A server that runs day and night needs its fans changed without being shut down. One technician, with one hand, must draw out the hot-swap fan tray and push in a fresh one within a minute, with no tools or loose screws. We need 3,000 trays a year. The tray lies flat under the input/output cards, draws air down through its own thickness and connects itself as it goes home. It must not go home upside down. The host sets and reads each fan's speed on separate lines. Front lamps show running, fault and ready to remove; the last two must work with the fans' supply off, from the host's standby feed on one signal pin.

Sides are as seen from the connector end, heights from the bay's floor.

The bay's opening is 181 x 46 mm; the frame above it is the stop. Sprung earth strips run along the roof, 85 mm either side of the middle, at height 44.4 mm. The left wall has a groove 5 mm wide and 4.5 mm deep at height 34 mm. The right wall has a catch edge 21.5 mm behind the stop, with a 4 mm deep recess behind it from height 4 to 32 mm.

The host connector is centred 43.5 mm left of the middle at height 16.5 mm. It has two guide holes, 12 signal pins of 0.76 mm and 3 power pins of 1.59 mm, in round wells of 3.5 and 6.7 mm. Pin tips lie 334.2 mm (signal), 328.2 mm (supply) and 327.2 mm (earth) behind the stop.

| Target | Limit |
| --- | --- |
| Heat removed, any one fan stopped | 300 W at 15 K rise, against 30 Pa |
| Running current | 2 A at 24 V |
| Mass | 2.5 kg |
| Push or pull to swap | 80 N |
| Latch release | 25 N |
| Pull while latched | 250 N |
| Gloved grip | 80 x 25 mm |
| Reach in front of stop | 50 mm |
| Connector off line | 1 mm any way |
| Openings over blades | 8 mm |

## Design

**1. What has to keep working when a fan stops**

300 W at a 15 K rise needs 300 / (1.2 x 1005 x 15) = 0.0166 m³/s, or 17 l/s, against 30 Pa. The fans still turning must also make up for the air that runs back through the stopped one. The other load cases are an 80 N push, a 250 N pull on a latched tray, and a host connector 1 mm off line.

**2. Two large fans, lying flat**

I use two bought 120 x 120 x 38 mm fans, each 85 l/s free, 235 Pa at stall and 19 W. Together they draw 38 W / 24 V = 1.6 A.

- One 172 mm fan would fit the 175.4 mm between the walls, but nothing would turn when it failed.
- Six 80 mm fans would also fit, two abreast. Their speed and tachometer lines would fill all 12 signal contacts. Two fans need four and leave eight.

The shell is 44 mm high. A fan on the 1 mm floor leaves 4 mm under the flat of the lid. That is too little for backflow flaps, so spare fan power has to do their work.

The fans sit 8.5 mm right of the middle. This leaves a 36 mm lane on the left for a 30 mm board and the wiring, and 19 mm on the right for the latch. Centred fans would leave 27.7 mm a side, too narrow for the board.

**3. Holes that pass air but not fingers**

The lid's hexagons are 5.3 mm across flats at 6.4 mm pitch, 69% open. The floor's are 4.3 mm at 5.4 mm pitch, 63% open. The largest is 6.1 mm across its corners.

The floor's holes stay inside the fan's bore, so none opens into the box beside the fan. The lid's grille is wider than the bore and also feeds the fan from the side. Its middle is raised 1.5 mm, which stiffens the pierced sheet and stays 0.5 mm under the bay's opening.

**4. A steel box that slides without snagging**

The shell is a folded pan and a lid, both 1 mm DC01 steel, zinc plated. Fans weigh 0.61 kg, pan and lid about 1.1 kg, faceplate and handle about 0.3 kg, small parts about 0.1 kg: 2.1 kg in all. Sheet of 1.5 mm would add 0.6 kg and break the mass limit.

- The lid's skirts run outside the pan's walls. Six tabs tuck inside and hold the walls between them.
- The skirts are open at the tabs, and the bay's edge could catch there. Ramped pads in the pan's walls fill the gaps and stand 0.2 mm proud of the skirts.
- Two dimples reach height 44.8 mm and press on the earth strips. The flat lid, at 44 mm, would miss them.
- A post in the left wall runs in the bay's groove. Turned over, it meets the plain right wall with the tray half way in.

**5. A connector that moves to meet the host**

A tube of 3.2 mm in a 3.5 mm well has at most 0.15 mm of room a side. A connector bolted hard to the wall would jam at 1 mm off line, so this one floats.

- Its two forked ears sit under shoulder screws. A 4 mm shoulder in a 6.6 mm slot gives 1.3 mm up and down, and the shoulder is 0.4 mm longer than the ear is thick.
- Sideways the tray's end can also lie 0.5 mm off in the bay, and 1.3 mm would miss the 1 + 0.5 = 1.5 mm by 0.2 mm. The slots therefore run 0.4 mm deeper and give 1.7 mm.
- The window in the end wall is larger than the body by 1.5 mm above and below and by 1.9 mm at each side, so the shoulders stop the float first.
- Two guide posts stand 4 mm beyond the tubes and have their full section as the tubes arrive. Their conical noses lead by 2 mm; a lead of 1 mm would be used up by a host 1 mm high or low.

**6. Contacts that a skewed pin cannot spoil**

Each socket has two phosphor bronze tines, bored a little under the pin, inside a brass sleeve with a closed ring mouth. Bare tines could be bent open by a skewed pin; the ring centres it first. At home the earth pin is 4 mm into its tines, the supply pins 3 mm and the signal pins 2 mm, so earth makes first and breaks last.

I estimate 1.7 N on each signal tine, 11 N on supply and 18 N on earth. At a friction of 0.2, sliding takes 0.2 x 2 x (12 x 1.7 + 2 x 11 + 18) = 24 N. Opening the tines raises the peak to about 40 N.

**7. One grip that releases and pulls**

Captive thumbscrews would need no tools, but they would take time and a second grip. I use a leaf of 1 mm stainless spring strip, bolted inside the right wall. Two teeth stand 3 mm proud of the shell, and a thumb tab lies beside the handle's leg, so one hand squeezes and pulls.

- The hook on the tab meets the handle after 7.7 mm, before the leaf is overbent. I estimate that the teeth then sink 3.6 mm, which clears the bay.
- I estimate a release force of 14 N: about 9 N to bend the leaf and 5 N to overcome its preload. The leaf then sees 14 N x 98 mm / 2.33 mm³ = 590 MPa, which calls for hard strip.
- Ribs stiffen the arm, carry the teeth and rest on the wall. Under a 250 N pull the catch pushes 10 mm outside the arm's middle, and the ribs' feet take back about half the moment. That leaves 250 x 4.7 / 2.33 = 500 MPa where the ribs begin.

The handle is an 8 x 12 mm stainless bar. At 250 N it sees at most 250 x 118 / 4 / 121 = 61 MPa. It is screwed to a 2 mm faceplate, whose top edge at 49 mm overlaps the frame by 3 mm and stops the tray.

**8. Lamps that outlive the fans' supply**

The board is to have a fused inlet with soft start and a fused feed for each fan; only its connectors and lamps are drawn. The fault and remove lamps, an identity memory and a temperature sensor are to run from the host's standby feed, through a signal contact.

**Making 3,000 a year**

- Pan and faceplate: turret-punched, folded on a brake, zinc plated. Each keeps one thickness and one bend radius.
- Lid: turret-punched, then one stroke of a form die folds its edges and raises grilles and dimples. Side punches pierce the three screw holes after folding, so they lie true to the folds.
- Handle: bar bent twice and tapped at both ends.
- Latch: laser-cut and formed on a multi-slide, with the heel overbent for preload.
- Housing and retainer: moulded in glass-filled PBT, V0. Two core pins meet in each bore, so neither is long and thin. Webs 5.5 mm high join the tubes' roots and shorten the mould's steel between them; the outer 10 mm stay free.
- Sockets and sleeves: 45,000 of each a year, cold-formed from wire and gold plated over nickel.
- Shoulder screws: cold-headed, threads rolled.
- Label: die-cut polyester film.
- Board: etched from FR4, with the small parts reflow-soldered, then the connectors and lamps wave-soldered.
- Bought: fans, lamps, board connectors, clinch hardware, the other screws, nuts, washers, earth terminal, wire and ties.

**Assembly**

1. Press nut, standoffs, studs and key post into the pan, and two nuts into the lid.
2. Bolt in the latch; screw down the board.
3. Screw the handle to the faceplate, slide it over the latch's hook and the lamps, and screw it to floor and walls.
4. Crimp leads and sleeves to the sockets, load the housing from behind and close it with the retainer.
5. Feed the harness through the window, fit the shoulder screws and check the float.
6. Bolt down the earth lead; screw in the fans from below.
7. Plug in and tie the wires, with slack at the connector.
8. Lower the lid, drive its three screws, test and label.

**Check against the brief**

| Target | Verdict |
| --- | --- |
| 300 W, one fan stopped | To be tested; estimate 17 l/s against 36 Pa or more |
| 2 A running | Met: 1.6 A |
| 2.5 kg | Met: 2.1 kg |
| 80 N to swap | To be tested; estimate 50 N with latch drag and weight |
| 25 N release | To be tested; estimate 14 N |
| 250 N pull | To be tested; handle 61 MPa, leaf estimated at 500 MPa, studs and faceplate joints not calculated |
| Grip 80 x 25 mm | Met: 90 mm of straight bar, 29.6 mm deep over the screw heads |
| 50 mm reach | Met: 42 mm |
| 1 mm off line | Not met: the float is enough, with 1.7 mm sideways for 1.5 mm and 1.3 mm up and down for 1 mm, but a connector that lies off its middle can miss the host's guide holes |
| 8 mm openings | Met: 6.1 mm |
| Swap within a minute; lamps with supply off | To be tested |

One weak spot I don't accept: nothing recentres the connector, so it can hang 1.3 mm low, and with the host 1 mm high the posts' noses would have to catch 1.3 + 1 = 2.3 mm with only 2 mm of lead. Sideways it can come to 1.7 + 1.5 = 3.2 mm. Before release it must get a light centring spring, because the tray might not plug itself in. The spring's shape and force have to be worked out: it must hold the connector within 2 - 1.5 = 0.5 mm of its middle against its weight and the stiffness of its 15 wires, and still yield to the posts. The model doesn't have this spring yet.

Weak spots I accept:

- Without flaps, a stopped fan leaks air, and its neighbour must run fast until the swap.
- The temperature sensor will lie in the wiring lane and follow the inlet air slowly.

design.py (build123d, millimetres) builds the pieces and their assembly, and ends with product, the parts list, where each made piece names the folder of its shop programs. Its other words: bodies: what moves as one, the first standing still; joins: how the copies of a body hold; joints: a tree, each at 0 in the pose drawn; flexible: thin and springy; stops: copies that meet at the end of a range; cables: drawn only; order: each copy with the way it comes from, and how far; show: about six seconds of the product at work; slack: loose by nature, but captive; part_of: the larger machine; in_place: wound, tied or threaded where it sits; limbs: a latch, tab or flap that bends as part of its piece; yearly: how many are made in a year; spec: the ratings, loads, sizes and flows of such a product; tools: tool points with their payload. Part 1 of 2:

FILE: design.py
"""Hot-swap server fan tray: two 120 mm fans in a folded steel box, with a floating drawer connector."""
import math
from itertools import combinations

from build123d import *


OUT, IN, DOWN, LEFT, RIGHT = (90, 0, 0), (-90, 0, 0), (180, 0, 0), (0, -90, 0), (0, 90, 0)  # turns of a piece's z

# Shell
WIDTH, HEIGHT, LENGTH = 180, 44, 320
T, R = 1, 1  # sheet and inside bend radius of pan and lid
BEND = T + R
LID_X = WIDTH / 2
PAN_X = LID_X - T - 0.3
WALL_X = PAN_X - T  # inner face of the side walls
WALL_Z = HEIGHT - BEND
RETURN_Y, RETURN_Z, SILL_Z, SEAM = 10, 3.5, 6, 0.3  # the end wall's return tabs lie over a sill of the side walls
RETURN_GAP = 1.2  # room for the tabs while the end wall is overbent
SKIRT_Z, LIP_Z, EAR_R, EAR_BLEND = 3.5, 37.5, 4.6, 1
SKIRT_Y, SLIT = 0.5, 1.2
LID_END = LENGTH - 0.5
TAB_X, TAB_L, TAB_Z = WALL_X - 0.3, 30, 31  # tabs that tuck inside the pan and hold its walls
TAB_YS = (62, 162, 262)
PAD_L, PAD_W, PAD_R, PAD_H, PAD_Z = 26, 12, 2, 1.5, 19  # ramped pads in the walls carry the bay's edge over the gaps in the skirts
DIMPLE_X, DIMPLE_Y, DIMPLE_D, DIMPLE_H = 85, 12, 2.6, 0.8
LID_SCREW_D, LID_SCREW_HEAD, LOCK_WASHER_T = 3.5, 7, 0.8
LID_SCREW_L, LID_SCREW_PITCH, LID_SCREW_HOLE, LID_NUT_HOLE = 6.35, 0.8, 4.2, 5.4
M3, M3_CLOSE, M3_HOLE, M3_SINK, M3_CLINCH, COLLAR_H, FLUSH_L = 3, 3.2, 3.6, 5, 4.2, 1.2, 5
FACE_SCREW_Y, SIDE_SCREW_Z = LENGTH - 10, 36
SIDE_SCREWS = [Location((s * PAN_X, FACE_SCREW_Y, SIDE_SCREW_Z), way) for s, way in ((-1, LEFT), (1, RIGHT))]
BROW_X, BROW_SCREW_XS = 82, (-35, 35)  # the lid's brow is folded down behind the faceplate and screwed to it
BROW_SCREWS = [Location((x, LENGTH, SIDE_SCREW_Z), IN) for x in BROW_SCREW_XS]
KEY_AT = (TAB_YS[1], 34)  # a post in the left wall runs in a groove of the bay, and stops an inverted tray half way in
LABEL_W, LABEL_H, LABEL_T, LABEL_R, LABEL_AT = 63.5, 20.5, 0.1, 1.2, (50.5, 13.5)

# Grilles and fans
FAN_X, FAN_YS = 8.5, (103, 243)
LID_GRILLE = {"af": 5.3, "pitch": 6.4, "hub": 21, "reach": 63.5}
FLOOR_GRILLE = {"af": 4.3, "pitch": 5.4, "hub": 26, "reach": 56}  # under 5 across corners, and inside the fan's ring
CROWN_R, CROWN_FOOT, CROWN_H = 53.5, 57, 1.5
FAN_S, FAN_T, FAN_P, FAN_HOLE = 120, 38, 105, 4.3  # 120 mm fan standard
FAN_FL, FAN_BORE, FAN_HUB, FAN_ARM, FAN_BLADES, FAN_WIRE, FAN_TAIL = 5, 115.6, 54, 4.5, 5, 1.2, 2
FAN_SCREW_D, FAN_SCREW_L, FAN_SCREW_HOLE, FAN_SCREW_SINK = 5, 8, 5.4, 6.8  # they cut into the whole depth of the lower flange
FAN_SCREWS = [(FAN_X + i * FAN_P / 2, y + j * FAN_P / 2) for y in FAN_YS for i in (-1, 1) for j in (-1, 1)]
FAN_LEADS = [(i - 1.5) * FAN_WIRE for i in range(4)]

# Drawer connector, about its own middle: x across, y up, z out of the end wall
PLUG_X, PLUG_Z = -43.5, 16.5
BODY_FRONT, BODY_BACK, DRAFT = 1.5, -1.5, 0.6
BODY_X, BODY_TOP, BODY_BOTTOM, WING_X, WING_BOTTOM = 11.2, 10, -11, 18.4, -1.2
LOBE_AT, LOBE_R, WINDOW_GAP = (-18.5, -6), 4.2, 1.5
FORK_AT, FORK_SLOT, FORK_DEEP, FORK_T = (17, -7), 6.6, 0.4, 6  # the slots run deeper sideways, as the tray's end can also lie aside in the bay
FORK_IN, FORK_OUT, FORK_H, FORK_RIB, FORK_POCKET = 10.2, 21, 12.4, 0.85, 3
TUBE_TIP, TUBE_EDGE, SMALL_TUBE, LARGE_TUBE, SMALL_PITCH, LARGE_PITCH = 17, 0.2, 3.2, 6.4, 4.2, 7.9
SMALL_GRID = [(-6.8 + SMALL_PITCH * i, 7 - SMALL_PITCH * j) for j in range(3) for i in range(5)]
SIGNALS = SMALL_GRID[:11] + SMALL_GRID[12:13]
POWERS = [(-10.4 + LARGE_PITCH * i, -6.1) for i in range(3)]
TUBES = [(p, SMALL_TUBE) for p in SIGNALS] + [(p, LARGE_TUBE) for p in POWERS]
WEB_GAP, WEB_W, WEB_TOP = 1.45, 1.6, 7  # low webs join the roots of tubes that stand closer than this, and keep the steel between them short
WAIST_Z, WAIST_STEP = 11.6, 0.1
POST_AT, POST_R, POST_TAPER, POST_TIP, POST_EDGE = (15.4, 6.2), 2.6, TUBE_TIP, 21, 0.6
RETAINER_T, RETAINER_GAP, RETAINER_SCREWS, RETAINER_HOLE = 4, 0.2, [LOBE_AT, (14.6, 6)], 2.6
SCREW_PAD_D, SCREW_PAD_H = 6.4, 1
HOOD_W, HOOD_T, HOOD_L = 21.7, 1, 7  # a wall along the housing's top shuts the retainer's slots
BOSS_D, BOSS_H, BOSS_PLAY, PILOT_D, PILOT_L = 4.6, 3.2, 0.3, 1.8, 5.2  # the retainer is located and seated on two screw bosses
SOCKET_Z = BODY_BACK - RETAINER_GAP
COLLAR_T, BARREL_L, CRIMP_L, SIGHT_D, SOCKET_PLAY, END_PLAY = 1, 5, 4, 0.6, 0.2, 0.3
SIGHT_Z = CRIMP_L - BARREL_L - SIGHT_D
# A socket's tapered nose is bored a little under the host's pin and slit into two tines; they spread inside a sleeve, whose closed ring guides the pin.
# Signal pins (size 22, 0.76) enter the tines 2 deep and are gripped with 1.7 N; power pins (size 16, 1.59) 3 deep with 11 N, the earth pin 4 deep
SIGNAL = {"room": 1.8, "mouth": 16.7, "sleeve": 1.65, "entry": 0.85, "lip": 0.3,
          "seat": 1.4, "nose": 1.1, "tines": 6, "slit": 0.4, "bore": 0.7, "deep": 3, "collar": 3.5, "barrel": 1.6, "wire": 1}  # for AWG 22
POWER = {"room": 3.6, "mouth": 12, "sleeve": 3.4, "entry": 1.75, "lip": 0.6,
         "seat": 2.9, "nose": 2.5, "tines": 10, "slit": 0.8, "bore": 1.5, "deep": 4.5, "collar": 4.6, "barrel": 2.6, "wire": 1.5}  # for AWG 20
SEAT_L, TINE_GAP = 1.5, 0.15  # the sleeve's seat, and the room before the tines
SHOULDER_D, SHOULDER_L, SHOULDER_THREAD = 4, FORK_T + 0.4, 6.5
NECK_D, NECK_L = 2.3, 0.8  # thread relief
SHOULDER_HEAD, SHOULDER_HEAD_H, DRIVE_W, DRIVE_DEEP = 8.5, 2.4, 1.2, 1.2
FLOAT = (FORK_SLOT - SHOULDER_D) / 2 + FORK_DEEP  # sideways
PLUG_SCREWS = [(PLUG_X + s * FORK_AT[0], PLUG_Z + s * FORK_AT[1]) for s in (-1, 1)]

# Faceplate, handle and latch
FACE_T, FACE_TOP, FACE_R = 2, HEIGHT + 5, 3  # its top edge stops the tray at the chassis
FACE_FLANGE, FOOT_X, CHEEK_X, CHEEK_Z = 16, 86, WALL_X - 0.2, 30  # its foot and two cheeks
FOOT_SCREWS = [(x, FACE_SCREW_Y) for x in (-40, 40)]
HANDLE_W, HANDLE_H, HANDLE_EDGE = 8, 12, 1.5
HANDLE_SPAN, HANDLE_OUT, HANDLE_R, HANDLE_Z, HANDLE_TAP = 118, 36, 14, 18, 10
M4, M4_HOLE, M4_CORE, M4_WASHER_T = 4, 4.5, 3.3, 1
LEAF_T, LEAF_R, LEAF_W, LEAF_L = 1, 4, 14, 133
LEAF_Y, LEAF_Z = LENGTH - 111, HANDLE_Z - LEAF_W / 2
LEAF_STUDS, LEAF_HOLE, LEAF_SLOT = (5, 23), 3.1, 3.7  # a close hole and a slot set the leaf's line
LEAF_KNEE, JOGGLE, JOGGLE_ANGLE = 30, 5.5, 30  # the leaf bends here
RIB_FROM, RIB_TO, RIB_GAP = 43, 93, 0.5  # two ribs stiffen the arm, carry the teeth and rest on the wall with their ends
TOOTH_FROM, TOOTH_TO, TOOTH_LAND, TOOTH_FOOT, CATCH = 79, 89, 2, 1.5, 3
TOOTH_TIP = LID_X + CATCH - WALL_X
THUMB_KNEE, THUMB_JOGGLE, THUMB_W, HOOK = 96, 5.5, 10, 6  # the thumb tab lies beside the handle's leg: one grip squeezes both
THUMB_X = WALL_X - JOGGLE - THUMB_JOGGLE
SLOT_PLAY = 1
TOOTH_SLOTS = [(LEAF_Y + TOOTH_FROM - SLOT_PLAY, z - SLOT_PLAY, LEAF_Y + TOOTH_TO + SLOT_PLAY, z + LEAF_T + SLOT_PLAY)
               for z in (LEAF_Z - LEAF_R - LEAF_T, LEAF_Z + LEAF_W + LEAF_R)]
NOTCH_Y, NOTCH_Z = TAB_YS[2] + TAB_L / 2, TOOTH_SLOTS[1][3]  # the right skirt clears the teeth
LATCH_SLOPE = (THUMB_X - HOOK - (HANDLE_SPAN + HANDLE_W) / 2) / (LEAF_L - LEAF_KNEE)  # until the hook meets the handle; the teeth then lie under the skirt
LATCH_SWING = round(math.degrees(math.asin(LATCH_SLOPE)), 2)
LATCH_TRAVEL = round((LENGTH + FACE_T - LEAF_Y - LEAF_KNEE) * LATCH_SLOPE, 1)
LATCH_SLOT = (THUMB_X - LEAF_T - LATCH_TRAVEL - SLOT_PLAY / 2, HANDLE_Z - THUMB_W / 2 - SLOT_PLAY, THUMB_X + SLOT_PLAY, HANDLE_Z + THUMB_W / 2 + SLOT_PLAY)

# Board and wiring
BOARD_W, BOARD_L, BOARD_T, BOARD_R, BOARD_HOLE, STANDOFF_H = 30, 100, 1.6, 1, 3.2, 6
LANE_X = -70  # the wiring lane beside the fans
BOARD_Y, BOARD_TOP = LENGTH - 0.5 - BOARD_L / 2, STANDOFF_H + BOARD_T
BOARD_HOLES = [(x, y) for x in (-10.5, 10.5) for y in (-45.5, 30)]
STANDOFFS = [(LANE_X + x, BOARD_Y + y) for x, y in BOARD_HOLES]
HARNESS_AT, HARNESS_PITCH, HARNESS_H = (0, -34), 3, 17
FAN_PLUGS, FAN_PLUG_PITCH, FAN_PLUG_H = [(-7, -22), (7, -22)], 2.54, 15
LAMP_XS, LAMP_L, LAMP_AXIS, LAMP_HOLE = (-11, -5, 1), 6.4, 5, 4
TIE_YS, LEAD_TIE_AT = (70, 145), (-60, 200)  # two on the harness, one on the fans' leads
TIES = [(LANE_X, y) for y in TIE_YS] + [LEAD_TIE_AT]
BRIDGE_L, BRIDGE_W, BRIDGE_H, BUNDLE_D, WIRE_PITCH = 16, 4, 2.5, 5.8, 1.4
BUNDLE_Z = T + BRIDGE_H + BUNDLE_D / 2
EARTH_AT, WASHER_T, STAR_T, RING_T, RING_L = (10, 32), 0.5, 0.6, 0.75, 15


def at_y(y):
    """Sketch plane across the tray: x and z, facing the connector end."""
    return Plane.XZ.offset(-y)


def at_x(x):
    """Sketch plane along the tray: y and z."""
    return Plane.YZ.offset(x)


def block(x0, y0, z0, x1, y1, z1):
    return Solid.make_box(x1 - x0, y1 - y0, z1 - z0, Plane((x0, y0, z0)))


def folded(plane, middle_line, length, t=T, r=R):
    """A strip of sheet, bent at each corner of its middle line."""
    with BuildPart() as strip:
        with BuildSketch(plane):
            with BuildLine():
                FilletPolyline(*middle_line, radius=r + t / 2)
            trace(line_width=t)
        extrude(amount=length)
    return strip.part


def turned(profile):
    with BuildPart() as body:
        with BuildSketch(Plane.XZ):
            Polygon(*profile, align=None)
        revolve(axis=Axis.Z)
    return body.part


def stepped(steps):
    """The outline of a stack of (diameter, from, to)."""
    return [(d / 2, z) for d, *ends in steps for z in ends]


def grille(kind):
    """Middles of the hexagons of both grilles in one sheet."""
    span, pitch = range(-13, 14), kind["pitch"]
    lattice = [((i + j % 2 / 2) * pitch, j * pitch * math.sin(math.pi / 3)) for j in span for i in span]
    return [(FAN_X + x, fan_y + y) for fan_y in FAN_YS for x, y in lattice if kind["hub"] < math.hypot(x, y) < kind["reach"]]


def hexagons(kind, z):
    with BuildPart() as punch:
        with BuildSketch(Plane.XY.offset(z)):
            RegularPolygon(kind["af"] / 2, 6, major_radius=False, rotation=30)
        extrude(amount=2 * T + CROWN_H, both=True)
    return [Pos(*p) * punch.part.solid() for p in grille(kind)]


def plug_outline(gap=0, aside=0):
    """The connector's keyed body; with a gap, and more of it aside, its window in the end wall."""
    wide, lobe_x = gap + aside, LOBE_AT[0] - aside
    with BuildSketch() as outline:
        Polygon((-BODY_X - wide, BODY_TOP + gap), (-BODY_X - wide, LOBE_AT[1] + LOBE_R + gap), (lobe_x, LOBE_AT[1] + LOBE_R + gap),
                (lobe_x, LOBE_AT[1] - LOBE_R - gap), (-BODY_X - wide, BODY_BOTTOM - gap), (BODY_X + wide, BODY_BOTTOM - gap),
                (BODY_X + wide, WING_BOTTOM - gap), (WING_X + wide, WING_BOTTOM - gap), (WING_X + wide, BODY_TOP + gap), align=None)
        fillet([v for v in outline.vertices() if v.X > LOBE_AT[0] + 1], 0.6)
        with Locations((lobe_x, LOBE_AT[1])):
            Circle(LOBE_R + gap)
    return outline.sketch


def pad(sink=0):
    """The outside of a pad on the right wall or, one thickness further in, its hollow."""
    with BuildPart() as body:
        with BuildSketch(at_x(PAN_X + PAD_H - sink)):
            RectangleRounded(PAD_L, PAD_W, PAD_R)
        with BuildSketch(at_x(PAN_X - sink)):
            RectangleRounded(PAD_L + 2 * PAD_H, PAD_W + 2 * PAD_H, PAD_R + PAD_H)
        loft()
    return body.part


def make_pan():
    with BuildPart() as pan:
        side = PAN_X - T / 2
        add(folded(at_y(LENGTH), [(-side, WALL_Z), (-side, T / 2), (side, T / 2), (side, WALL_Z)], LENGTH - BEND))
        add(block(-PAN_X, 0, SILL_Z, PAN_X, RETURN_Y + RETURN_GAP, WALL_Z), mode=Mode.SUBTRACT)
        add(folded(at_x(BEND - PAN_X), [(T / 2, WALL_Z), (T / 2, T / 2), (RETURN_Y, T / 2)], 2 * (PAN_X - BEND)))
        add(folded(Plane.XY.offset(RETURN_Z), [(-side, RETURN_Y), (-side, T / 2), (side, T / 2), (side, RETURN_Y)], WALL_Z - RETURN_Z)
            - block(-PAN_X, BEND, 0, PAN_X, RETURN_Y, SILL_Z + SEAM))
        with BuildSketch(at_y(0)):
            with Locations((PLUG_X, PLUG_Z)):
                add(plug_outline(WINDOW_GAP, FORK_DEEP))
            with Locations(*PLUG_SCREWS):
                Circle(M3_CLOSE / 2)
            with Locations((0, LIP_Z)):
                Circle(LID_NUT_HOLE / 2)
        extrude(amount=-T, mode=Mode.SUBTRACT)
        with Locations(*SIDE_SCREWS):
            CounterSinkHole(M3_HOLE / 2, M3_SINK / 2, T, 90)
        with BuildSketch(at_x(WALL_X)):
            with Locations(*[(LEAF_Y + y, LEAF_Z + LEAF_W / 2) for y in LEAF_STUDS]):
                Circle(M3 / 2)
        extrude(amount=T, mode=Mode.SUBTRACT)
        with BuildSketch(at_x(-WALL_X)):
            with Locations(KEY_AT):
                Circle(M3_CLINCH / 2)
        extrude(amount=-T, mode=Mode.SUBTRACT)
        with Locations(*[Location((0, y, PAD_Z), turn) for y in TAB_YS for turn in (0, 180)]):
            add(pad())
            add(pad(T), mode=Mode.SUBTRACT)
        add([block(WALL_X, *slot[:2], PAN_X, *slot[2:]) for slot in TOOTH_SLOTS], mode=Mode.SUBTRACT)
        with BuildSketch():
            with Locations(*STANDOFFS):
                Circle(M3_CLINCH / 2)
            with Locations(EARTH_AT):
                Circle(M3 / 2)
            with Locations(*TIES):
                Rectangle(BRIDGE_W, BRIDGE_L)
        extrude(amount=T, mode=Mode.SUBTRACT)
        arch = [(-BRIDGE_L / 2, 0), (BRIDGE_H - BRIDGE_L / 2, BRIDGE_H), (BRIDGE_L / 2 - BRIDGE_H, BRIDGE_H), (BRIDGE_L / 2, 0)]
        with BuildSketch(*[Plane(Pos(*p) * Plane.YZ.location) for p in TIES]):  # bridges for the cable ties
            Polygon(*arch, *[(y, z + T) for y, z in reversed(arch)], align=None)
        extrude(amount=BRIDGE_W / 2, both=True)
        for places, hole, sink in ((FAN_SCREWS, FAN_SCREW_HOLE, FAN_SCREW_SINK), (FOOT_SCREWS, M3_HOLE, M3_SINK)):
            with Locations(*[Location((x, y, 0), DOWN) for x, y in places]):
                CounterSinkHole(hole / 2, sink / 2, T, 90)
    return pan.part - hexagons(FLOOR_GRILLE, 0)


def lid_rises(drop=0):
    """The two crowns and two dimples above the lid's upper face, or its underside."""
    z = HEIGHT - drop
    crown = turned([(0, z), (CROWN_FOOT, z), (CROWN_R, z + CROWN_H), (0, z + CROWN_H)])
    dimple = turned([(0, z), (DIMPLE_D / 2 + DIMPLE_H, z), (DIMPLE_D / 2, z + DIMPLE_H), (0, z + DIMPLE_H)])
    return [Pos(FAN_X, y) * crown for y in FAN_YS] + [Pos(s * DIMPLE_X, DIMPLE_Y) * dimple for s in (-1, 1)]


def make_lid():
    top, under = HEIGHT - T / 2, HEIGHT - T
    with BuildPart() as lid:
        add(folded(at_y(LID_END), [(0, top), (LID_X - T / 2, top), (LID_X - T / 2, SKIRT_Z)], LID_END - SKIRT_Y))
        add(block(LID_X - BEND - T / 2, 0, WALL_Z - SLIT, LID_X, R + SLIT, HEIGHT), mode=Mode.SUBTRACT)  # corner relief
        add(block(0, 0, under, LID_X, R, HEIGHT), mode=Mode.SUBTRACT)
        add(folded(at_x(0), [(-T / 2, LIP_Z), (-T / 2, top), (R + 0.1, top)], LID_X) & block(0, -T, 0, LID_X, R, HEIGHT))
        for y in TAB_YS:
            add(block(TAB_X - BEND - T / 2, y - TAB_L / 2 - SLIT, 0, LID_X, y + TAB_L / 2 + SLIT, HEIGHT), mode=Mode.SUBTRACT)
            add(folded(at_y(y + TAB_L / 2), [(TAB_X - 2 * BEND, top), (TAB_X - T / 2, top), (TAB_X - T / 2, TAB_Z)], TAB_L))
        add(block(0, LENGTH - BEND - T / 2, under, BROW_X + SLIT, LENGTH, HEIGHT), mode=Mode.SUBTRACT)
        add(folded(at_x(0), [(LENGTH - 2 * BEND, top), (LENGTH - T / 2, top), (LENGTH - T / 2, TAB_Z)], BROW_X))
        with Locations(BROW_SCREWS[1]):
            Hole(M3_CLINCH / 2, T)
        mirror(about=Plane.YZ)
        with BuildSketch(at_y(0)) as ear:
            with Locations((0, LIP_Z)):
                Circle(EAR_R)
                Rectangle(4 * EAR_R, WALL_Z - LIP_Z, align=(Align.CENTER, Align.MIN))
            fillet([v for v in ear.vertices() if abs(abs(v.X) - EAR_R) < 0.01], EAR_BLEND)
            split(bisect_by=Plane.XZ.offset(-WALL_Z))
        extrude(amount=T)
        with Locations(at_y(-T).location * Pos(0, LIP_Z)):
            Hole(LID_SCREW_HOLE / 2, T)
        add(block(LID_X - T, NOTCH_Y, 0, LID_X, LENGTH, NOTCH_Z), mode=Mode.SUBTRACT)
        add(lid_rises())
        add(lid_rises(T), mode=Mode.SUBTRACT)
    return lid.part - hexagons(LID_GRILLE, HEIGHT)

def make_faceplate():
    """Its inner face lies on y = 0."""
    half, bend = FACE_T / 2, 2 * FACE_T
    with BuildPart() as plate:
        add(block(0, 0, T + bend, LID_X, FACE_T, FACE_TOP))
        fillet(plate.edges().filter_by(Axis.Y).sort_by_distance((LID_X, 0, FACE_TOP))[0], FACE_R)
        add(block(CHEEK_X - bend - half, 0, CHEEK_Z - FACE_T, LID_X, FACE_T, WALL_Z + FACE_T), mode=Mode.SUBTRACT)
        add(folded(at_x(0), [(half, CHEEK_Z), (half, T + half), (-FACE_FLANGE, T + half)], FOOT_X, FACE_T, FACE_T) & block(0, -FACE_FLANGE, 0, FOOT_X, FACE_T, T + bend))
        add(folded(Plane.XY.offset(CHEEK_Z), [(0, half), (CHEEK_X - half, half), (CHEEK_X - half, -FACE_FLANGE)], WALL_Z - CHEEK_Z, FACE_T, FACE_T))
        foot = Pos(FOOT_SCREWS[1][0], FACE_SCREW_Y - LENGTH, T)
        cheek = Location((CHEEK_X, FACE_SCREW_Y - LENGTH, SIDE_SCREW_Z), LEFT)
        with Locations(*[place * Pos(0, 0, (FACE_T + COLLAR_H) / 2) for place in (foot, cheek)]):
            Cylinder((M3 + FACE_T) / 2, FACE_T + COLLAR_H)
            Cylinder(M3 / 2, FACE_T + COLLAR_H, mode=Mode.SUBTRACT)
        mirror(about=Plane.YZ)
        with BuildSketch(at_y(0)):
            with Locations(*[(s * HANDLE_SPAN / 2, HANDLE_Z) for s in (-1, 1)]):
                Circle(M4_HOLE / 2)
            with Locations(*[(LANE_X + x, BOARD_TOP + LAMP_AXIS) for x in LAMP_XS]):
                Circle(LAMP_HOLE / 2)
            with Locations(*[(x, SIDE_SCREW_Z) for x in BROW_SCREW_XS]):
                Circle(M3_HOLE / 2)
        extrude(amount=-FACE_T, mode=Mode.SUBTRACT)
        add(block(LATCH_SLOT[0], 0, LATCH_SLOT[1], LATCH_SLOT[2], FACE_T, LATCH_SLOT[3]), mode=Mode.SUBTRACT)
    return plate.part


def make_handle():
    x = HANDLE_SPAN / 2
    with BuildPart() as handle:
        with BuildLine():
            FilletPolyline((-x, 0), (-x, HANDLE_OUT), (x, HANDLE_OUT), (x, 0), radius=HANDLE_R)
        with BuildSketch(Plane.XZ):
            with Locations((-x, 0)):
                RectangleRounded(HANDLE_W, HANDLE_H, HANDLE_EDGE)
        sweep()
        with Locations(*[Location((s * x, 0, 0), OUT) for s in (-1, 1)]):
            CounterBoreHole(M4_CORE / 2, M4 / 2, HANDLE_TAP, HANDLE_TAP + 3)
    return handle.part


def rib_edge():
    """The free edge of one of the latch's ribs: its tooth, and then the foot that rests on the wall."""
    return [(-RIB_GAP, RIB_FROM), (-RIB_GAP, TOOTH_FROM), (TOOTH_FOOT, TOOTH_FROM), (TOOTH_TIP, TOOTH_TO - TOOTH_LAND),
            (TOOTH_TIP, TOOTH_TO), (0, TOOTH_TO), (0, RIB_TO)]


def make_latch():
    """Its root lies on the wall at x = 0; a rib with a ramped tooth is folded out from each edge of the arm."""
    root, run = -LEAF_T / 2, 1 / math.tan(math.radians(JOGGLE_ANGLE))
    arm, thumb, nose = root - JOGGLE, root - JOGGLE - THUMB_JOGGLE, LEAF_L - LEAF_T / 2
    low = -LEAF_R - LEAF_T / 2
    with BuildPart() as latch:
        add(folded(Plane.XY, [(root, 0), (root, LEAF_KNEE), (arm, LEAF_KNEE + JOGGLE * run), (arm, RIB_TO)], LEAF_W, LEAF_T, LEAF_R))
        add(folded(Plane.XY.offset((LEAF_W - THUMB_W) / 2), [(arm, RIB_TO), (arm, THUMB_KNEE), (thumb, THUMB_KNEE + THUMB_JOGGLE * run),
                                                             (thumb, nose), (THUMB_X - WALL_X - HOOK, nose)], THUMB_W, LEAF_T, LEAF_R))
        add(folded(at_y(RIB_TO), [(TOOTH_TIP, LEAF_W - low), (arm, LEAF_W - low), (arm, low), (TOOTH_TIP, low)], RIB_TO - RIB_FROM, LEAF_T, LEAF_R))
        with BuildSketch():
            Polygon(*rib_edge(), (2 * TOOTH_TIP, RIB_TO), (2 * TOOTH_TIP, RIB_FROM), align=None)
        extrude(amount=2 * LEAF_W, both=True, mode=Mode.SUBTRACT)
        with BuildSketch(at_x(0)):
            with Locations((LEAF_STUDS[0], LEAF_W / 2)):
                SlotOverall(LEAF_SLOT, LEAF_HOLE)
            with Locations((LEAF_STUDS[1], LEAF_W / 2)):
                Circle(LEAF_HOLE / 2)
        extrude(amount=-LEAF_T, mode=Mode.SUBTRACT)
    return latch.part


def rear_hollows():
    """All that is cored from behind: each bore up to its waist, the room of its socket's collar, and the screws' pilots."""
    seat, boss_end = SOCKET_Z + COLLAR_T + END_PLAY, BODY_BACK - BOSS_H
    flare = (WAIST_Z - seat) * math.tan(math.radians(DRAFT))
    pilot = turned([(0, 0), (PILOT_D / 2, 0), (PILOT_D / 2 - 0.05, PILOT_L), (0, PILOT_L)])
    hollows = [Pos(*p, boss_end) * pilot for p in RETAINER_SCREWS]
    for kind, places in ((SIGNAL, SIGNALS), (POWER, POWERS)):
        r, rim = (kind["room"] + WAIST_STEP) / 2, (kind["collar"] + SOCKET_PLAY) / 2
        bore = turned([(0, BODY_BACK), (rim, BODY_BACK), (rim, seat), (r + flare, seat), (r, WAIST_Z), (0, WAIST_Z)])
        hollows += [Pos(*p) * bore for p in places]
    return hollows


def make_fork():
    """One cored mounting ear, about its screw; the slot opens toward +x."""
    inner, outer = FORK_IN - FORK_AT[0], FORK_OUT - FORK_AT[0]
    with BuildPart() as fork:
        with BuildSketch():
            with Locations(((inner + outer) / 2, 0)):
                RectangleRounded(outer - inner, FORK_H, 0.5)
            with Locations((FORK_SLOT - FORK_DEEP, 0)):
                SlotCenterToCenter(2 * FORK_SLOT, FORK_SLOT, mode=Mode.SUBTRACT)
        extrude(amount=FORK_T, taper=DRAFT)
        with BuildSketch(Plane.XY.offset(FORK_T)):
            with Locations(((inner + outer) / 2, 0)):
                Rectangle(outer - inner - 2 * FORK_RIB - 0.2, FORK_H - 2 * FORK_RIB - 0.2)
            with Locations((FORK_SLOT - FORK_DEEP, 0)):
                SlotCenterToCenter(2 * FORK_SLOT, FORK_SLOT + 2 * FORK_RIB + 0.2, mode=Mode.SUBTRACT)
            Rectangle(2 * FORK_H, FORK_RIB, mode=Mode.SUBTRACT)
        extrude(amount=-FORK_POCKET, mode=Mode.SUBTRACT)
    return fork.part


def make_post():
    """A half-round guide post with a conical nose; its flat faces -x."""
    slope = math.tan(math.radians(DRAFT))
    root = POST_R + POST_TAPER * slope
    with BuildPart() as post:
        add(turned([(0, 0), (root, 0), (POST_R, POST_TAPER), (POST_EDGE, POST_TIP), (0, POST_TIP)]))
        split(bisect_by=Plane((0, 0, POST_TIP), z_dir=(1, 0, -slope)))
    return post.part


def make_housing():
    tall = TUBE_TIP - BODY_FRONT
    flare = tall * math.tan(math.radians(DRAFT))
    with BuildPart() as housing:
        extrude(plug_outline(), amount=BODY_FRONT, dir=(0, 0, 1))
        extrude(plug_outline(), amount=-BODY_BACK, dir=(0, 0, -1), taper=DRAFT)
        with BuildSketch(Plane.XY.offset(BODY_BACK)):
            with Locations(*RETAINER_SCREWS):
                Circle(BOSS_D / 2)
        extrude(amount=-BOSS_H, taper=DRAFT)
        with BuildSketch():
            with Locations((BODY_X, BODY_TOP)):
                Rectangle(HOOD_W, HOOD_T, align=Align.MAX)
        extrude(amount=-HOOD_L, taper=DRAFT)
        for (a, a_d), (b, b_d) in combinations(TUBES, 2):
            if math.dist(a, b) - (a_d + b_d) / 2 < WEB_GAP:
                with BuildSketch(Plane((*a, BODY_FRONT), Vector(b) - Vector(a), (0, 0, 1))):
                    Rectangle(math.dist(a, b), WEB_W, align=(Align.MIN, Align.CENTER))
                extrude(amount=WEB_TOP - BODY_FRONT, taper=DRAFT)
        for d, kind, places in ((SMALL_TUBE, SIGNAL, SIGNALS), (LARGE_TUBE, POWER, POWERS)):
            with Locations(*[(x, y, BODY_FRONT) for x, y in places]):
                add(turned([(0, 0), (d / 2 + flare, 0), (d / 2, tall - TUBE_EDGE), (d / 2 - TUBE_EDGE, tall), (0, tall)]))
            with Locations(*[(x, y, TUBE_TIP) for x, y in places]):
                Hole(kind["room"] / 2, TUBE_TIP - WAIST_Z)
        for turn in (0, 180):
            add(Rot(0, 0, turn) * Pos(*FORK_AT) * make_fork())
            add(Rot(0, 0, turn) * Pos(*POST_AT) * make_post())
        add(rear_hollows(), mode=Mode.SUBTRACT)
    return housing.part


def boss_pockets():
    r, deep = (BOSS_D + BOSS_PLAY) / 2, BOSS_H - RETAINER_GAP
    return [Pos(*p, RETAINER_T) * turned([(0, 0), (r, 0), (r - 0.05, -deep), (0, -deep)]) for p in RETAINER_SCREWS]


def make_retainer():
    """A comb: finished leads are laid into its open slots."""
    with BuildPart() as retainer:
        with BuildSketch(Plane.XY.offset(RETAINER_T)):
            add(plug_outline())
            with Locations((BODY_X + RETAINER_GAP, BODY_TOP)):
                Rectangle(2 * HOOD_W, HOOD_T + RETAINER_GAP, align=Align.MAX, mode=Mode.SUBTRACT)
            for kind, places, edge in ((SIGNAL, SIGNALS, BODY_TOP), (POWER, POWERS, BODY_BOTTOM)):
                for x, y in dict(places).items():  # the last socket of each column
                    SlotCenterPoint((x, edge), (x, y), kind["barrel"] + SOCKET_PLAY, mode=Mode.SUBTRACT)
        extrude(amount=RETAINER_T, dir=(0, 0, -1), taper=DRAFT)
        with Locations(*RETAINER_SCREWS):
            Cylinder(SCREW_PAD_D / 2, SCREW_PAD_H, align=(Align.CENTER, Align.CENTER, Align.MAX))
            Hole(RETAINER_HOLE / 2)
        add(boss_pockets(), mode=Mode.SUBTRACT)
    return retainer.part


def sleeve_length(kind):
    return SEAT_L + kind["tines"] + TINE_GAP + kind["lip"]


def sleeve_foot(kind):
    """Height of the shoulder that the sleeve stands on, over the back of the socket's collar."""
    return kind["mouth"] - SOCKET_Z - sleeve_length(kind)


def socket_shank(kind):
    """The outline of collar, shank and the sleeve's seat, up to the root of the tines."""
    foot = sleeve_foot(kind)
    return stepped([(kind["collar"], 0, COLLAR_T), (kind["sleeve"], COLLAR_T, foot), (kind["seat"], foot, foot + SEAT_L)])


def make_socket(kind):
    barrel, tip = kind["barrel"] / 2, sleeve_foot(kind) + SEAT_L + kind["tines"]
    with BuildPart() as socket:
        add(turned([(0, -BARREL_L), (barrel, -BARREL_L), (barrel, 0), *socket_shank(kind), (kind["nose"] / 2, tip), (0, tip)]))
        with Locations((0, 0, tip)):
            CounterSinkHole(kind["bore"] / 2, kind["entry"] / 2, kind["deep"], 90)
            Box(kind["sleeve"], kind["slit"], 2 * kind["tines"], mode=Mode.SUBTRACT)
        with Locations(Location((0, 0, -BARREL_L), DOWN)):
            Hole(kind["wire"] / 2, CRIMP_L)
        with BuildSketch(at_y(0)):
            with Locations((0, SIGHT_Z)):
                Circle(SIGHT_D / 2)
        extrude(amount=-barrel, mode=Mode.SUBTRACT)
    return socket.part


def make_sleeve(kind):
    """Its open end lies on z = 0; its mouth is a closed, rounded ring."""
    length = sleeve_length(kind)
    with BuildPart() as sleeve:
        Cylinder(kind["sleeve"] / 2, length, align=(Align.CENTER, Align.CENTER, Align.MIN))
        with Locations(Rot(*DOWN)):
            CounterBoreHole(kind["entry"] / 2, kind["seat"] / 2, length - kind["lip"])
        fillet(sleeve.edges().group_by(Axis.Z)[-1], kind["lip"] / 2)
    return sleeve.part


def make_signal_socket():
    return make_socket(SIGNAL)


def make_power_socket():
    return make_socket(POWER)


def make_signal_sleeve():
    return make_sleeve(SIGNAL)


def make_power_sleeve():
    return make_sleeve(POWER)


def shoulder_profile(shank=M3):
    """The shoulder's end lies on z = 0."""
    r, rim, top = SHOULDER_D / 2, SHOULDER_HEAD / 2, SHOULDER_L + SHOULDER_HEAD_H
    return [(0, -SHOULDER_THREAD), (shank / 2, -SHOULDER_THREAD), (shank / 2, 0), (r, 0), (r, SHOULDER_L), (rim, SHOULDER_L),
            (rim, top - 0.4), (rim - 0.4, top), (0, top)]


def make_shoulder_screw():
    with BuildPart() as screw:
        add(turned(shoulder_profile()))
        add(turned([(NECK_D / 2, 0), (NECK_D / 2, -NECK_L), (M3, -NECK_L), (M3, 0)]), mode=Mode.SUBTRACT)
        with Locations((0, 0, SHOULDER_L + SHOULDER_HEAD_H)):
            Box(2 * SHOULDER_HEAD, DRIVE_W, 2 * DRIVE_DEEP, mode=Mode.SUBTRACT)
    return screw.part


def make_label():
    with BuildPart() as label:
        with BuildSketch():
            RectangleRounded(LABEL_W, LABEL_H, LABEL_R)
        extrude(amount=LABEL_T)
    return label.part


def make_board():
    with BuildPart() as board:
        with BuildSketch():
            RectangleRounded(BOARD_W, BOARD_L, BOARD_R)
            with Locations(*BOARD_HOLES):
                Circle(BOARD_HOLE / 2, mode=Mode.SUBTRACT)
        extrude(amount=BOARD_T)
    return board.part


# Bought parts
def make_fan_frame():
    with BuildPart() as frame:
        with BuildSketch(Plane.XY, Plane.XY.offset(FAN_T - FAN_FL)):
            RectangleRounded(FAN_S, FAN_S, (FAN_S - FAN_P) * 0.42)
        extrude(amount=FAN_FL)
        with Locations((0, 0, FAN_T / 2)):
            Cylinder(FAN_S / 2 - 0.2, FAN_T)
            Cylinder(FAN_BORE / 2, FAN_T, mode=Mode.SUBTRACT)
            with GridLocations(FAN_P, FAN_P, 2, 2):
                Cylinder(FAN_HOLE / 2, FAN_T, mode=Mode.SUBTRACT)
        with BuildSketch():  # the motor's base on four struts
            Circle(FAN_HUB / 2)
            Rectangle(FAN_BORE + 1, 5 * FAN_WIRE)
            Rectangle(5 * FAN_WIRE, FAN_BORE + 1)
        extrude(amount=FAN_ARM)
        add(block(-2.1 * FAN_WIRE, -FAN_S, 0, 2.1 * FAN_WIRE, 1 - FAN_HUB / 2, FAN_WIRE + 0.1), mode=Mode.SUBTRACT)  # the leads' channel
    return frame.part


def make_fan_rotor():
    low, high = FAN_ARM + 0.4, FAN_T - 0.5
    tall, tip = high - low - 0.8, FAN_BORE / 2 - 1.5
    with BuildPart() as blade:
        for r, lean in ((FAN_HUB / 2 - 0.6, 48), (tip + 2, 28)):
            c, s = math.cos(math.radians(lean)), math.sin(math.radians(lean))
            half = tall / s / 2 * 0.94
            with BuildSketch(Plane((r, 0, (low + high) / 2), (0, c, s), (1, 0, 0))):
                with BuildLine():
                    ThreePointArc((-half, 0), (0, half * 0.14 + 1.3), (half, 0))
                    ThreePointArc((half, 0), (0, half * 0.14), (-half, 0))
                make_face()
        loft()
        with Locations((0, 0, (low + high) / 2)):
            Cylinder(tip, high - low, mode=Mode.INTERSECT)
    with BuildPart() as rotor:
        with Locations((0, 0, (low + high) / 2)):
            Cylinder(FAN_HUB / 2, high - low)
        fillet(rotor.edges().group_by(Axis.Z)[-1], 2)
        for k in range(FAN_BLADES):
            add(blade.part.rotate(Axis.Z, 360 / FAN_BLADES * k))
    return rotor.part


def make_fan_leads():
    with BuildPart() as leads:
        with BuildSketch(at_y(1 - FAN_HUB / 2)):
            with Locations(*[(x, FAN_WIRE / 2 + 0.05) for x in FAN_LEADS]):
                Circle(FAN_WIRE / 2 + 0.02)
        extrude(amount=(FAN_S - FAN_HUB) / 2 + 1 + FAN_TAIL)
    return leads.part


def cross_recess(span, depth):
    with BuildPart() as recess:
        with BuildSketch():
            Rectangle(span, span / 4)
            Rectangle(span / 4, span)
            RegularPolygon(span / 3, 4)
        extrude(amount=-depth)
        add(turned([(0, 0), (span / 2, 0), (span / 6, -depth), (0, -depth)]), mode=Mode.INTERSECT)
    return recess.part


def make_flush_screw(d, head, length):
    with BuildPart() as screw:
        add(turned([(0, 0), (head / 2, 0), (d / 2, (d - head) / 2), (d / 2, 0.5 - length), (d / 2 - 0.5, -length), (0, -length)]))
        add(cross_recess(0.6 * head, 0.5 * d), mode=Mode.SUBTRACT)
    return screw.part


def make_lid_screw():
    with BuildPart() as screw:
        Cylinder(LID_SCREW_HEAD / 2, 2.6, align=(Align.CENTER, Align.CENTER, Align.MIN))
        fillet(screw.edges().sort_by(Axis.Z)[-1], 1.5)
        Cylinder(LID_SCREW_D / 2, LID_SCREW_L, align=(Align.CENTER, Align.CENTER, Align.MAX))
        with Locations((0, 0, 2.6)):
            add(cross_recess(4.2, 2), mode=Mode.SUBTRACT)
    return screw.part


def make_lock_washer():
    with BuildPart() as washer:  # DIN 127 B, M3.5
        add(turned([(1.8, 0), (3.35, 0), (3.35, LOCK_WASHER_T), (1.8, LOCK_WASHER_T)]))
        add(block(-0.1, -4, 0, 0.1, 0, LOCK_WASHER_T), mode=Mode.SUBTRACT)
    return washer.part


def make_star_washer():
    with BuildPart() as washer:  # DIN 6798 A, M3, with its teeth pressed flat
        with BuildSketch():
            Circle(3)
            Circle(1.6, mode=Mode.SUBTRACT)
            with PolarLocations(3, 9):
                Rectangle(1.6, 0.3, mode=Mode.SUBTRACT)
        extrude(amount=STAR_T)
    return washer.part


def make_board_plug(length, width, height):
    with BuildPart() as plug:  # a header with its crimp plug in it as one, without pins or latch
        add(block(-length / 2, -width / 2, 0, length / 2, width / 2, 0.55 * height))
        add(block(0.8 - length / 2, 0.4 - width / 2, 0, length / 2 - 0.8, width / 2 - 0.4, height))
    return plug.part


def make_lamp():
    with BuildPart() as lamp:
        add(block(-2.3, -LAMP_L, 0, 2.3, 0, LAMP_AXIS + 2.3))
        with Locations(Location((0, 0, LAMP_AXIS), IN)):
            Cylinder(1.5, 3.5, align=(Align.CENTER, Align.CENTER, Align.MIN))
        fillet(lamp.faces().sort_by(Axis.Y)[-1].edges(), 1.3)
    return lamp.part


def make_ring_terminal():
    with BuildPart() as terminal:  # ring, barrel and plastic sleeve as one
        with BuildSketch():
            Circle(2.85)
            Rectangle(6, 2.8, align=(Align.MAX, Align.CENTER))
            Circle(1.6, mode=Mode.SUBTRACT)
        extrude(amount=RING_T)
        with BuildSketch(at_x(-RING_L)):
            with Locations((0, 1.65)):
                Circle(2.15)
        extrude(amount=10)
    return terminal.part


def make_cable_tie():
    """Drawn round the bundle and under its bridge, about the bundle's axis."""
    tall = BUNDLE_D + T
    with BuildPart() as tie:
        with BuildSketch(Plane.XZ):
            with Locations((0, -T / 2)):
                RectangleRounded(BUNDLE_D + 2, tall + 2, 1.8)
                RectangleRounded(BUNDLE_D, tall, 0.8, mode=Mode.SUBTRACT)
        extrude(amount=1.25, both=True)
        add(block(-2.5, -2.35, BUNDLE_D / 2, 2.5, 2.35, BUNDLE_D / 2 + 3.6))
    return tie.part


def make_standard(*steps, bore=0):
    """A catalogue fastener as a stack of (diameter, from, to)."""
    # without drive recess, point or clinching undercut
    return turned([(bore / 2, steps[0][1]), *stepped(steps), (bore / 2, steps[-1][2])])


def make_lock_nut():
    with BuildPart() as nut:
        with BuildSketch():
            RegularPolygon(2.75, 6, major_radius=False)
        extrude(amount=2.4)
        add(make_standard((5.2, 2.4, 4)))
        Hole(M3 / 2)
    return nut.part


PLUG = Location((PLUG_X, 0, PLUG_Z), OUT)
BOARD = Pos(LANE_X, BOARD_Y, BOARD_TOP)
FANS = [Location((FAN_X, y, T), (0, 0, turn)) for y, turn in zip(FAN_YS, (180, 0))]
STUDS = [Location((PAN_X, LEAF_Y + y, LEAF_Z + LEAF_W / 2), LEFT) for y in LEAF_STUDS]
HANDLE_FEET = [Location((s * HANDLE_SPAN / 2, LENGTH, HANDLE_Z), OUT) for s in (-1, 1)]

if __name__ == "__main__":
    frame, rotor, leads, lamp, tie = make_fan_frame(), make_fan_rotor(), make_fan_leads(), make_lamp(), make_cable_tie()

    signal, power, shoulder_screw = make_signal_socket(), make_power_socket(), make_shoulder_screw()

    signal_sleeve, power_sleeve = make_signal_sleeve(), make_power_sleeve()
    flush_screw, fan_screw = make_flush_screw(M3, M3_SINK, FLUSH_L), make_flush_screw(FAN_SCREW_D, FAN_SCREW_SINK, FAN_SCREW_L)
    fan_plug = make_board_plug(10.2, 5.8, FAN_PLUG_H)
    clinch_nut = make_standard((M3_CLINCH, -0.9, 0), (6.3, 0, 1.5), bore=M3)
    lid_nut = make_standard((LID_NUT_HOLE, -T, 0), (6.2, 0, 0.5), (4.6, 0.5, 1.9), bore=LID_SCREW_D)
    standoff, stud = make_standard((M3_CLINCH, 0, STANDOFF_H), bore=M3), make_standard((M3, 0, 8))
    washer, lock_nut = make_standard((7, 0, WASHER_T), bore=3.2), make_lock_nut()
    pan_screw, handle_screw = make_standard((M3, -6, 0), (5.6, 0, 2.4)), make_standard((M4, -10, 0), (8, 0, 3.1))
    handle_washer, tapping_screw = make_standard((12, 0, M4_WASHER_T), bore=4.3), make_standard((2.2, -6.5, 0), (4.2, 0, 1.8))
    assembly = Compound(children=[
        Pos() * make_pan(),  # Pan-1
        Pos() * make_lid(),  # Lid-1
        Pos(0, LENGTH) * make_faceplate(),  # Faceplate-1
        Pos(0, LENGTH + FACE_T, HANDLE_Z) * make_handle(),  # Handle-1
        Pos(WALL_X, LEAF_Y, LEAF_Z) * make_latch(),  # Latch-1
        Location((LABEL_AT[0], 0, LABEL_AT[1]), OUT) * make_label(),  # Label-1
        PLUG * make_housing(),  # Connector housing-1
        PLUG * Pos(0, 0, SOCKET_Z - RETAINER_T) * make_retainer(),  # Socket retainer-1
        *[PLUG * Pos(x, y, SOCKET_Z) * signal for x, y in SIGNALS],  # Signal socket
        *[PLUG * Pos(x, y, SOCKET_Z) * power for x, y in POWERS],  # Power socket
        *[PLUG * Pos(x, y, SOCKET_Z + sleeve_foot(SIGNAL)) * signal_sleeve for x, y in SIGNALS],  # Signal sleeve
        *[PLUG * Pos(x, y, SOCKET_Z + sleeve_foot(POWER)) * power_sleeve for x, y in POWERS],  # Power sleeve
        *[PLUG * Location((x, y, SOCKET_Z - RETAINER_T - SCREW_PAD_H), DOWN) * tapping_screw for x, y in RETAINER_SCREWS],  # Retainer screw
        *[Location((x, 0, z), OUT) * shoulder_screw for x, z in PLUG_SCREWS],  # Shoulder screw
        Location((0, T, LIP_Z), IN) * lid_nut,  # Lid nut-1
        *[place * Location((0, 0, -T), DOWN) * clinch_nut for place in BROW_SCREWS],  # Clinch nut
        *[place * Pos(0, 0, FACE_T) * pan_screw for place in BROW_SCREWS],  # Brow screw
        Location((-WALL_X, *KEY_AT), LEFT) * standoff,  # Key post-1
        *[place * frame for place in FANS],  # Fan frame
        *[place * rotor for place in FANS],  # Fan rotor
        *[place * leads for place in FANS],  # Fan leads
        *[Location((x, y, 0), DOWN) * fan_screw for x, y in FAN_SCREWS],  # Fan screw
        BOARD * Pos(0, 0, -BOARD_T) * make_board(),  # Board-1
        BOARD * Pos(*HARNESS_AT) * make_board_plug(24.6, 7.4, HARNESS_H),  # Harness connector-1
        *[BOARD * Pos(*p) * fan_plug for p in FAN_PLUGS],  # Fan connector
        BOARD * Pos(LAMP_XS[0], BOARD_L / 2) * lamp,  # Run lamp-1
        BOARD * Pos(LAMP_XS[1], BOARD_L / 2) * lamp,  # Fault lamp-1
        BOARD * Pos(LAMP_XS[2], BOARD_L / 2) * lamp,  # Remove lamp-1
        *[Pos(x, y) * standoff for x, y in STANDOFFS],  # Standoff
        *[Pos(x, y, BOARD_TOP) * pan_screw for x, y in STANDOFFS],  # Board screw
        *[place * stud for place in STUDS + [Pos(*EARTH_AT)]],  # Stud
        *[place * Pos(0, 0, T + LEAF_T) * washer for place in STUDS],  # Washer
        Pos(*EARTH_AT, T) * make_star_washer(),  # Toothed washer-1
        Pos(*EARTH_AT, T + STAR_T) * make_ring_terminal(),  # Earth terminal-1
        Pos(*EARTH_AT, T + STAR_T + RING_T) * washer,  # Washer-3
        *[place * Pos(0, 0, T + LEAF_T + WASHER_T) * lock_nut for place in STUDS],  # Lock nut
        Pos(*EARTH_AT, T + STAR_T + RING_T + WASHER_T) * lock_nut,  # Lock nut-3
        *[Location((x, T, z), IN) * lock_nut for x, z in PLUG_SCREWS],  # Lock nut
        *[Pos(*p, BUNDLE_Z) * tie for p in TIES],  # Cable tie
        *[place * handle_washer for place in HANDLE_FEET],  # Handle washer
        *[place * Pos(0, 0, M4_WASHER_T) * handle_screw for place in HANDLE_FEET],  # Handle screw
        *[Location((x, y, 0), DOWN) * flush_screw for x, y in FOOT_SCREWS],  # Flush screw
        *[place * flush_screw for place in SIDE_SCREWS],  # Flush screw
        Location((0, -T, LIP_Z), OUT) * make_lock_washer(),  # Lock washer-1
        Location((0, -T - LOCK_WASHER_T, LIP_Z), OUT) * Rot(0, 0, 30) * make_lid_screw(),  # Lid screw-1
    ])


def copies(name, last, first=1):
    return [f"{name}-{i}" for i in range(first, last + 1)]


def put(names, way, travel=30):
    return {"put": names, "from": way, "travel": travel}


def thread(d, pitch, start, end, male=True):
    return [{"male": male, "d": d, "pitch": pitch, "from": [0, 0, start], "to": [0, 0, end]}]


def wire(d, colour, *points):
    return {"d": d, "finish": f"{colour} plastic", "through": [[body, list(at), list(way)] for body, at, way in points]}


def from_socket(x, y):
    """A wire leaves its socket straight, so that the connector can float."""
    return [("connector", (PLUG_X + x, BARREL_L - SOCKET_Z + run, PLUG_Z + y), (0, 1, 0)) for run in (0, 12)]


def into_plug(x, y, height, loop):
    x, y, z = LANE_X + x, BOARD_Y + y, BOARD_TOP + height
    return [("tray", (x, y - loop, z + loop), (0, 1, 0)), ("tray", (x, y, z), (0, 0, -1))]


def harness():
    wires = []
    leads = [(1.6, colour, p) for colour, p in zip(("red", "black"), POWERS)] + [(1.2, "white", p) for p in SIGNALS]
    for n, (d, colour, socket) in enumerate(leads):
        x, z = LANE_X + (n // 4 - 1.5) * WIRE_PITCH, BUNDLE_Z + (n % 4 - 1.5) * WIRE_PITCH
        lane = [("tray", (x, y, z), (0, 1, 0)) for y in (TIE_YS[0] - 22, TIE_YS[0], TIE_YS[1] + 15)]
        pin = (HARNESS_AT[0] + (n // 2 - 3) * HARNESS_PITCH, HARNESS_AT[1] + (n % 2 - 0.5) * HARNESS_PITCH)
        wires.append(wire(d, colour, *from_socket(*socket), *lane, *into_plug(*pin, HARNESS_H, 6 + 2 * (n % 2))))
    earth = [("tray", (EARTH_AT[0] - RING_L - run, EARTH_AT[1], T + STAR_T + 1.65), (1, 0, 0)) for run in (15, 0)]
    wires.append(wire(1.6, "green", *from_socket(*POWERS[2]), *earth))
    for fan_y, s, (plug_x, plug_y) in zip(FAN_YS, (1, -1), FAN_PLUGS):
        mouth = fan_y + s * (FAN_S / 2 + FAN_TAIL)
        for n, colour in enumerate(("black", "red", "yellow", "blue")):
            start = ("tray", (FAN_X + FAN_LEADS[n], mouth, T + FAN_WIRE / 2 + 0.05), (0, s, 0))
            x, z = LEAD_TIE_AT[0] - s * WIRE_PITCH / 2, BUNDLE_Z + (n - 1.5) * WIRE_PITCH
            gap = [("tray", (FAN_X - run, sum(FAN_YS) / 2 - s * WIRE_PITCH / 2, z), (-1, 0, 0)) for run in (16, FAN_P / 2)]
            lane = [("tray", (x, LEAD_TIE_AT[1] + run, z), (0, 1, 0)) for run in (-10, 4)]
            wires.append(wire(FAN_WIRE, colour, start, *gap, *lane, *into_plug(plug_x + (n - 1.5) * FAN_PLUG_PITCH, plug_y, FAN_PLUG_H, 14)))
    return wires


X, Y, Z, NX, NY, NZ = [1, 0, 0], [0, 1, 0], [0, 0, 1], [-1, 0, 0], [0, -1, 0], [0, 0, -1]
# the fans run at about half speed; at full speed one alone gives the tray's air and what runs back through its stopped neighbour
FAN = "axial fan 120 x 120 x 38, four-wire, 24 V 19 W, 180 CFM 235 Pa"
SOCKETS = copies("Signal socket", len(SIGNALS)) + copies("Power socket", len(POWERS))
SLEEVES = copies("Signal sleeve", len(SIGNALS)) + copies("Power sleeve", len(POWERS))
ON_BOARD = ["Harness connector-1", "Fan connector-1", "Fan connector-2", "Run lamp-1", "Fault lamp-1", "Remove lamp-1"]
CLINCHED = ["Lid nut-1", "Key post-1"] + copies("Standoff", 4) + copies("Stud", 3)
STEEL = {"material": "steel", "finish": "zinc steel"}

product = {
    "name": "Hot-swap server fan tray",
    "yearly": 3000,
    "part_of": "server",
    "pieces": {
        "Pan": {"folder": "pan", "material": "steel DC01", "finish": "zinc steel"},
        "Lid": {"folder": "lid", "material": "steel DC01", "finish": "zinc steel"},
        "Faceplate": {"folder": "faceplate", "material": "steel DC01", "finish": "zinc steel"},
        "Handle": {"folder": "handle", "material": "stainless steel 304", "finish": "stainless steel"},
        "Latch": {"folder": "latch", "material": "stainless spring steel 301", "finish": "stainless steel"},
        "Label": {"folder": "label", "material": "PET", "finish": "white plastic"},
        "Connector housing": {"folder": "housing", "material": "PBT-GF30 V0", "finish": "black plastic"},
        "Socket retainer": {"folder": "retainer", "material": "PBT-GF30 V0", "finish": "black plastic"},
        "Signal socket": {"folder": "signal_socket", "material": "phosphor bronze", "finish": "gold"},
        "Power socket": {"folder": "power_socket", "material": "phosphor bronze", "finish": "gold"},
        "Signal sleeve": {"folder": "signal_sleeve", "material": "brass C260", "finish": "gold"},
        "Power sleeve": {"folder": "power_sleeve", "material": "brass C260", "finish": "gold"},
        "Shoulder screw": {"folder": "shoulder_screw", "material": "cold-heading steel C10C", "finish": "zinc steel",
                           "threads": thread(M3, 0.5, -NECK_L, -SHOULDER_THREAD)},
        "Board": {"folder": "board", "material": "FR4", "finish": "green plastic"},
        "Fan frame": {"bought": FAN, "material": "pbt, glass-filled", "finish": "black plastic", "grams": 180},
        "Fan rotor": {"bought": FAN, "material": "pbt, glass-filled, on a steel ring magnet", "finish": "black plastic", "grams": 124},
        "Fan leads": {"bought": FAN, "material": "copper wire in pvc", "finish": "black plastic", "grams": 0.4},
        "Harness connector": {"bought": "wire-to-board connector 2 x 7, 3.0 pitch, 5 A, header and latching crimp plug", "material": "PA6 V0", "finish": "black plastic", "grams": 4},
        "Fan connector": {"bought": "wire-to-board connector 1 x 4, 2.54 pitch, 3 A, header and crimp plug", "material": "PA6 V0", "finish": "white plastic", "grams": 1},
        "Run lamp": {"bought": "LED 3 mm green 10 mA, in right-angle holder", "material": "epoxy", "finish": "green plastic", "grams": 0.3},
        "Fault lamp": {"bought": "LED 3 mm amber 10 mA, in right-angle holder", "material": "epoxy", "finish": "orange plastic", "grams": 0.3},
        "Remove lamp": {"bought": "LED 3 mm blue 10 mA, in right-angle holder", "material": "epoxy", "finish": "blue plastic", "grams": 0.3},
        "Earth terminal": {"bought": "crimp ring terminal M3, 0.5-1.5 mm2", "material": "copper, tinned", "finish": "tin", "grams": 0.5},
        "Cable tie": {"bought": "cable tie 2.5 x 100, nylon, 80 N", "material": "pa66", "finish": "white plastic", "grams": 0.3, "flexible": True},
        "Fan screw": {"bought": "self-tapping fan screw 5 x 8, countersunk, cross recess", **STEEL, "grams": 1.1, "threads": thread(FAN_SCREW_D, -1.6, -1, -FAN_SCREW_L)},
        "Flush screw": {"bought": "countersunk screw M3 x 5, small head 5 x 1, cross recess, with locking patch", **STEEL, "grams": 0.3, "threads": thread(M3, 0.5, -1, -FLUSH_L)},
        "Lid screw": {"bought": "pan head screw 6-32 x 1/4, cross recess", **STEEL, "grams": 1, "threads": thread(LID_SCREW_D, LID_SCREW_PITCH, 0, -LID_SCREW_L)},
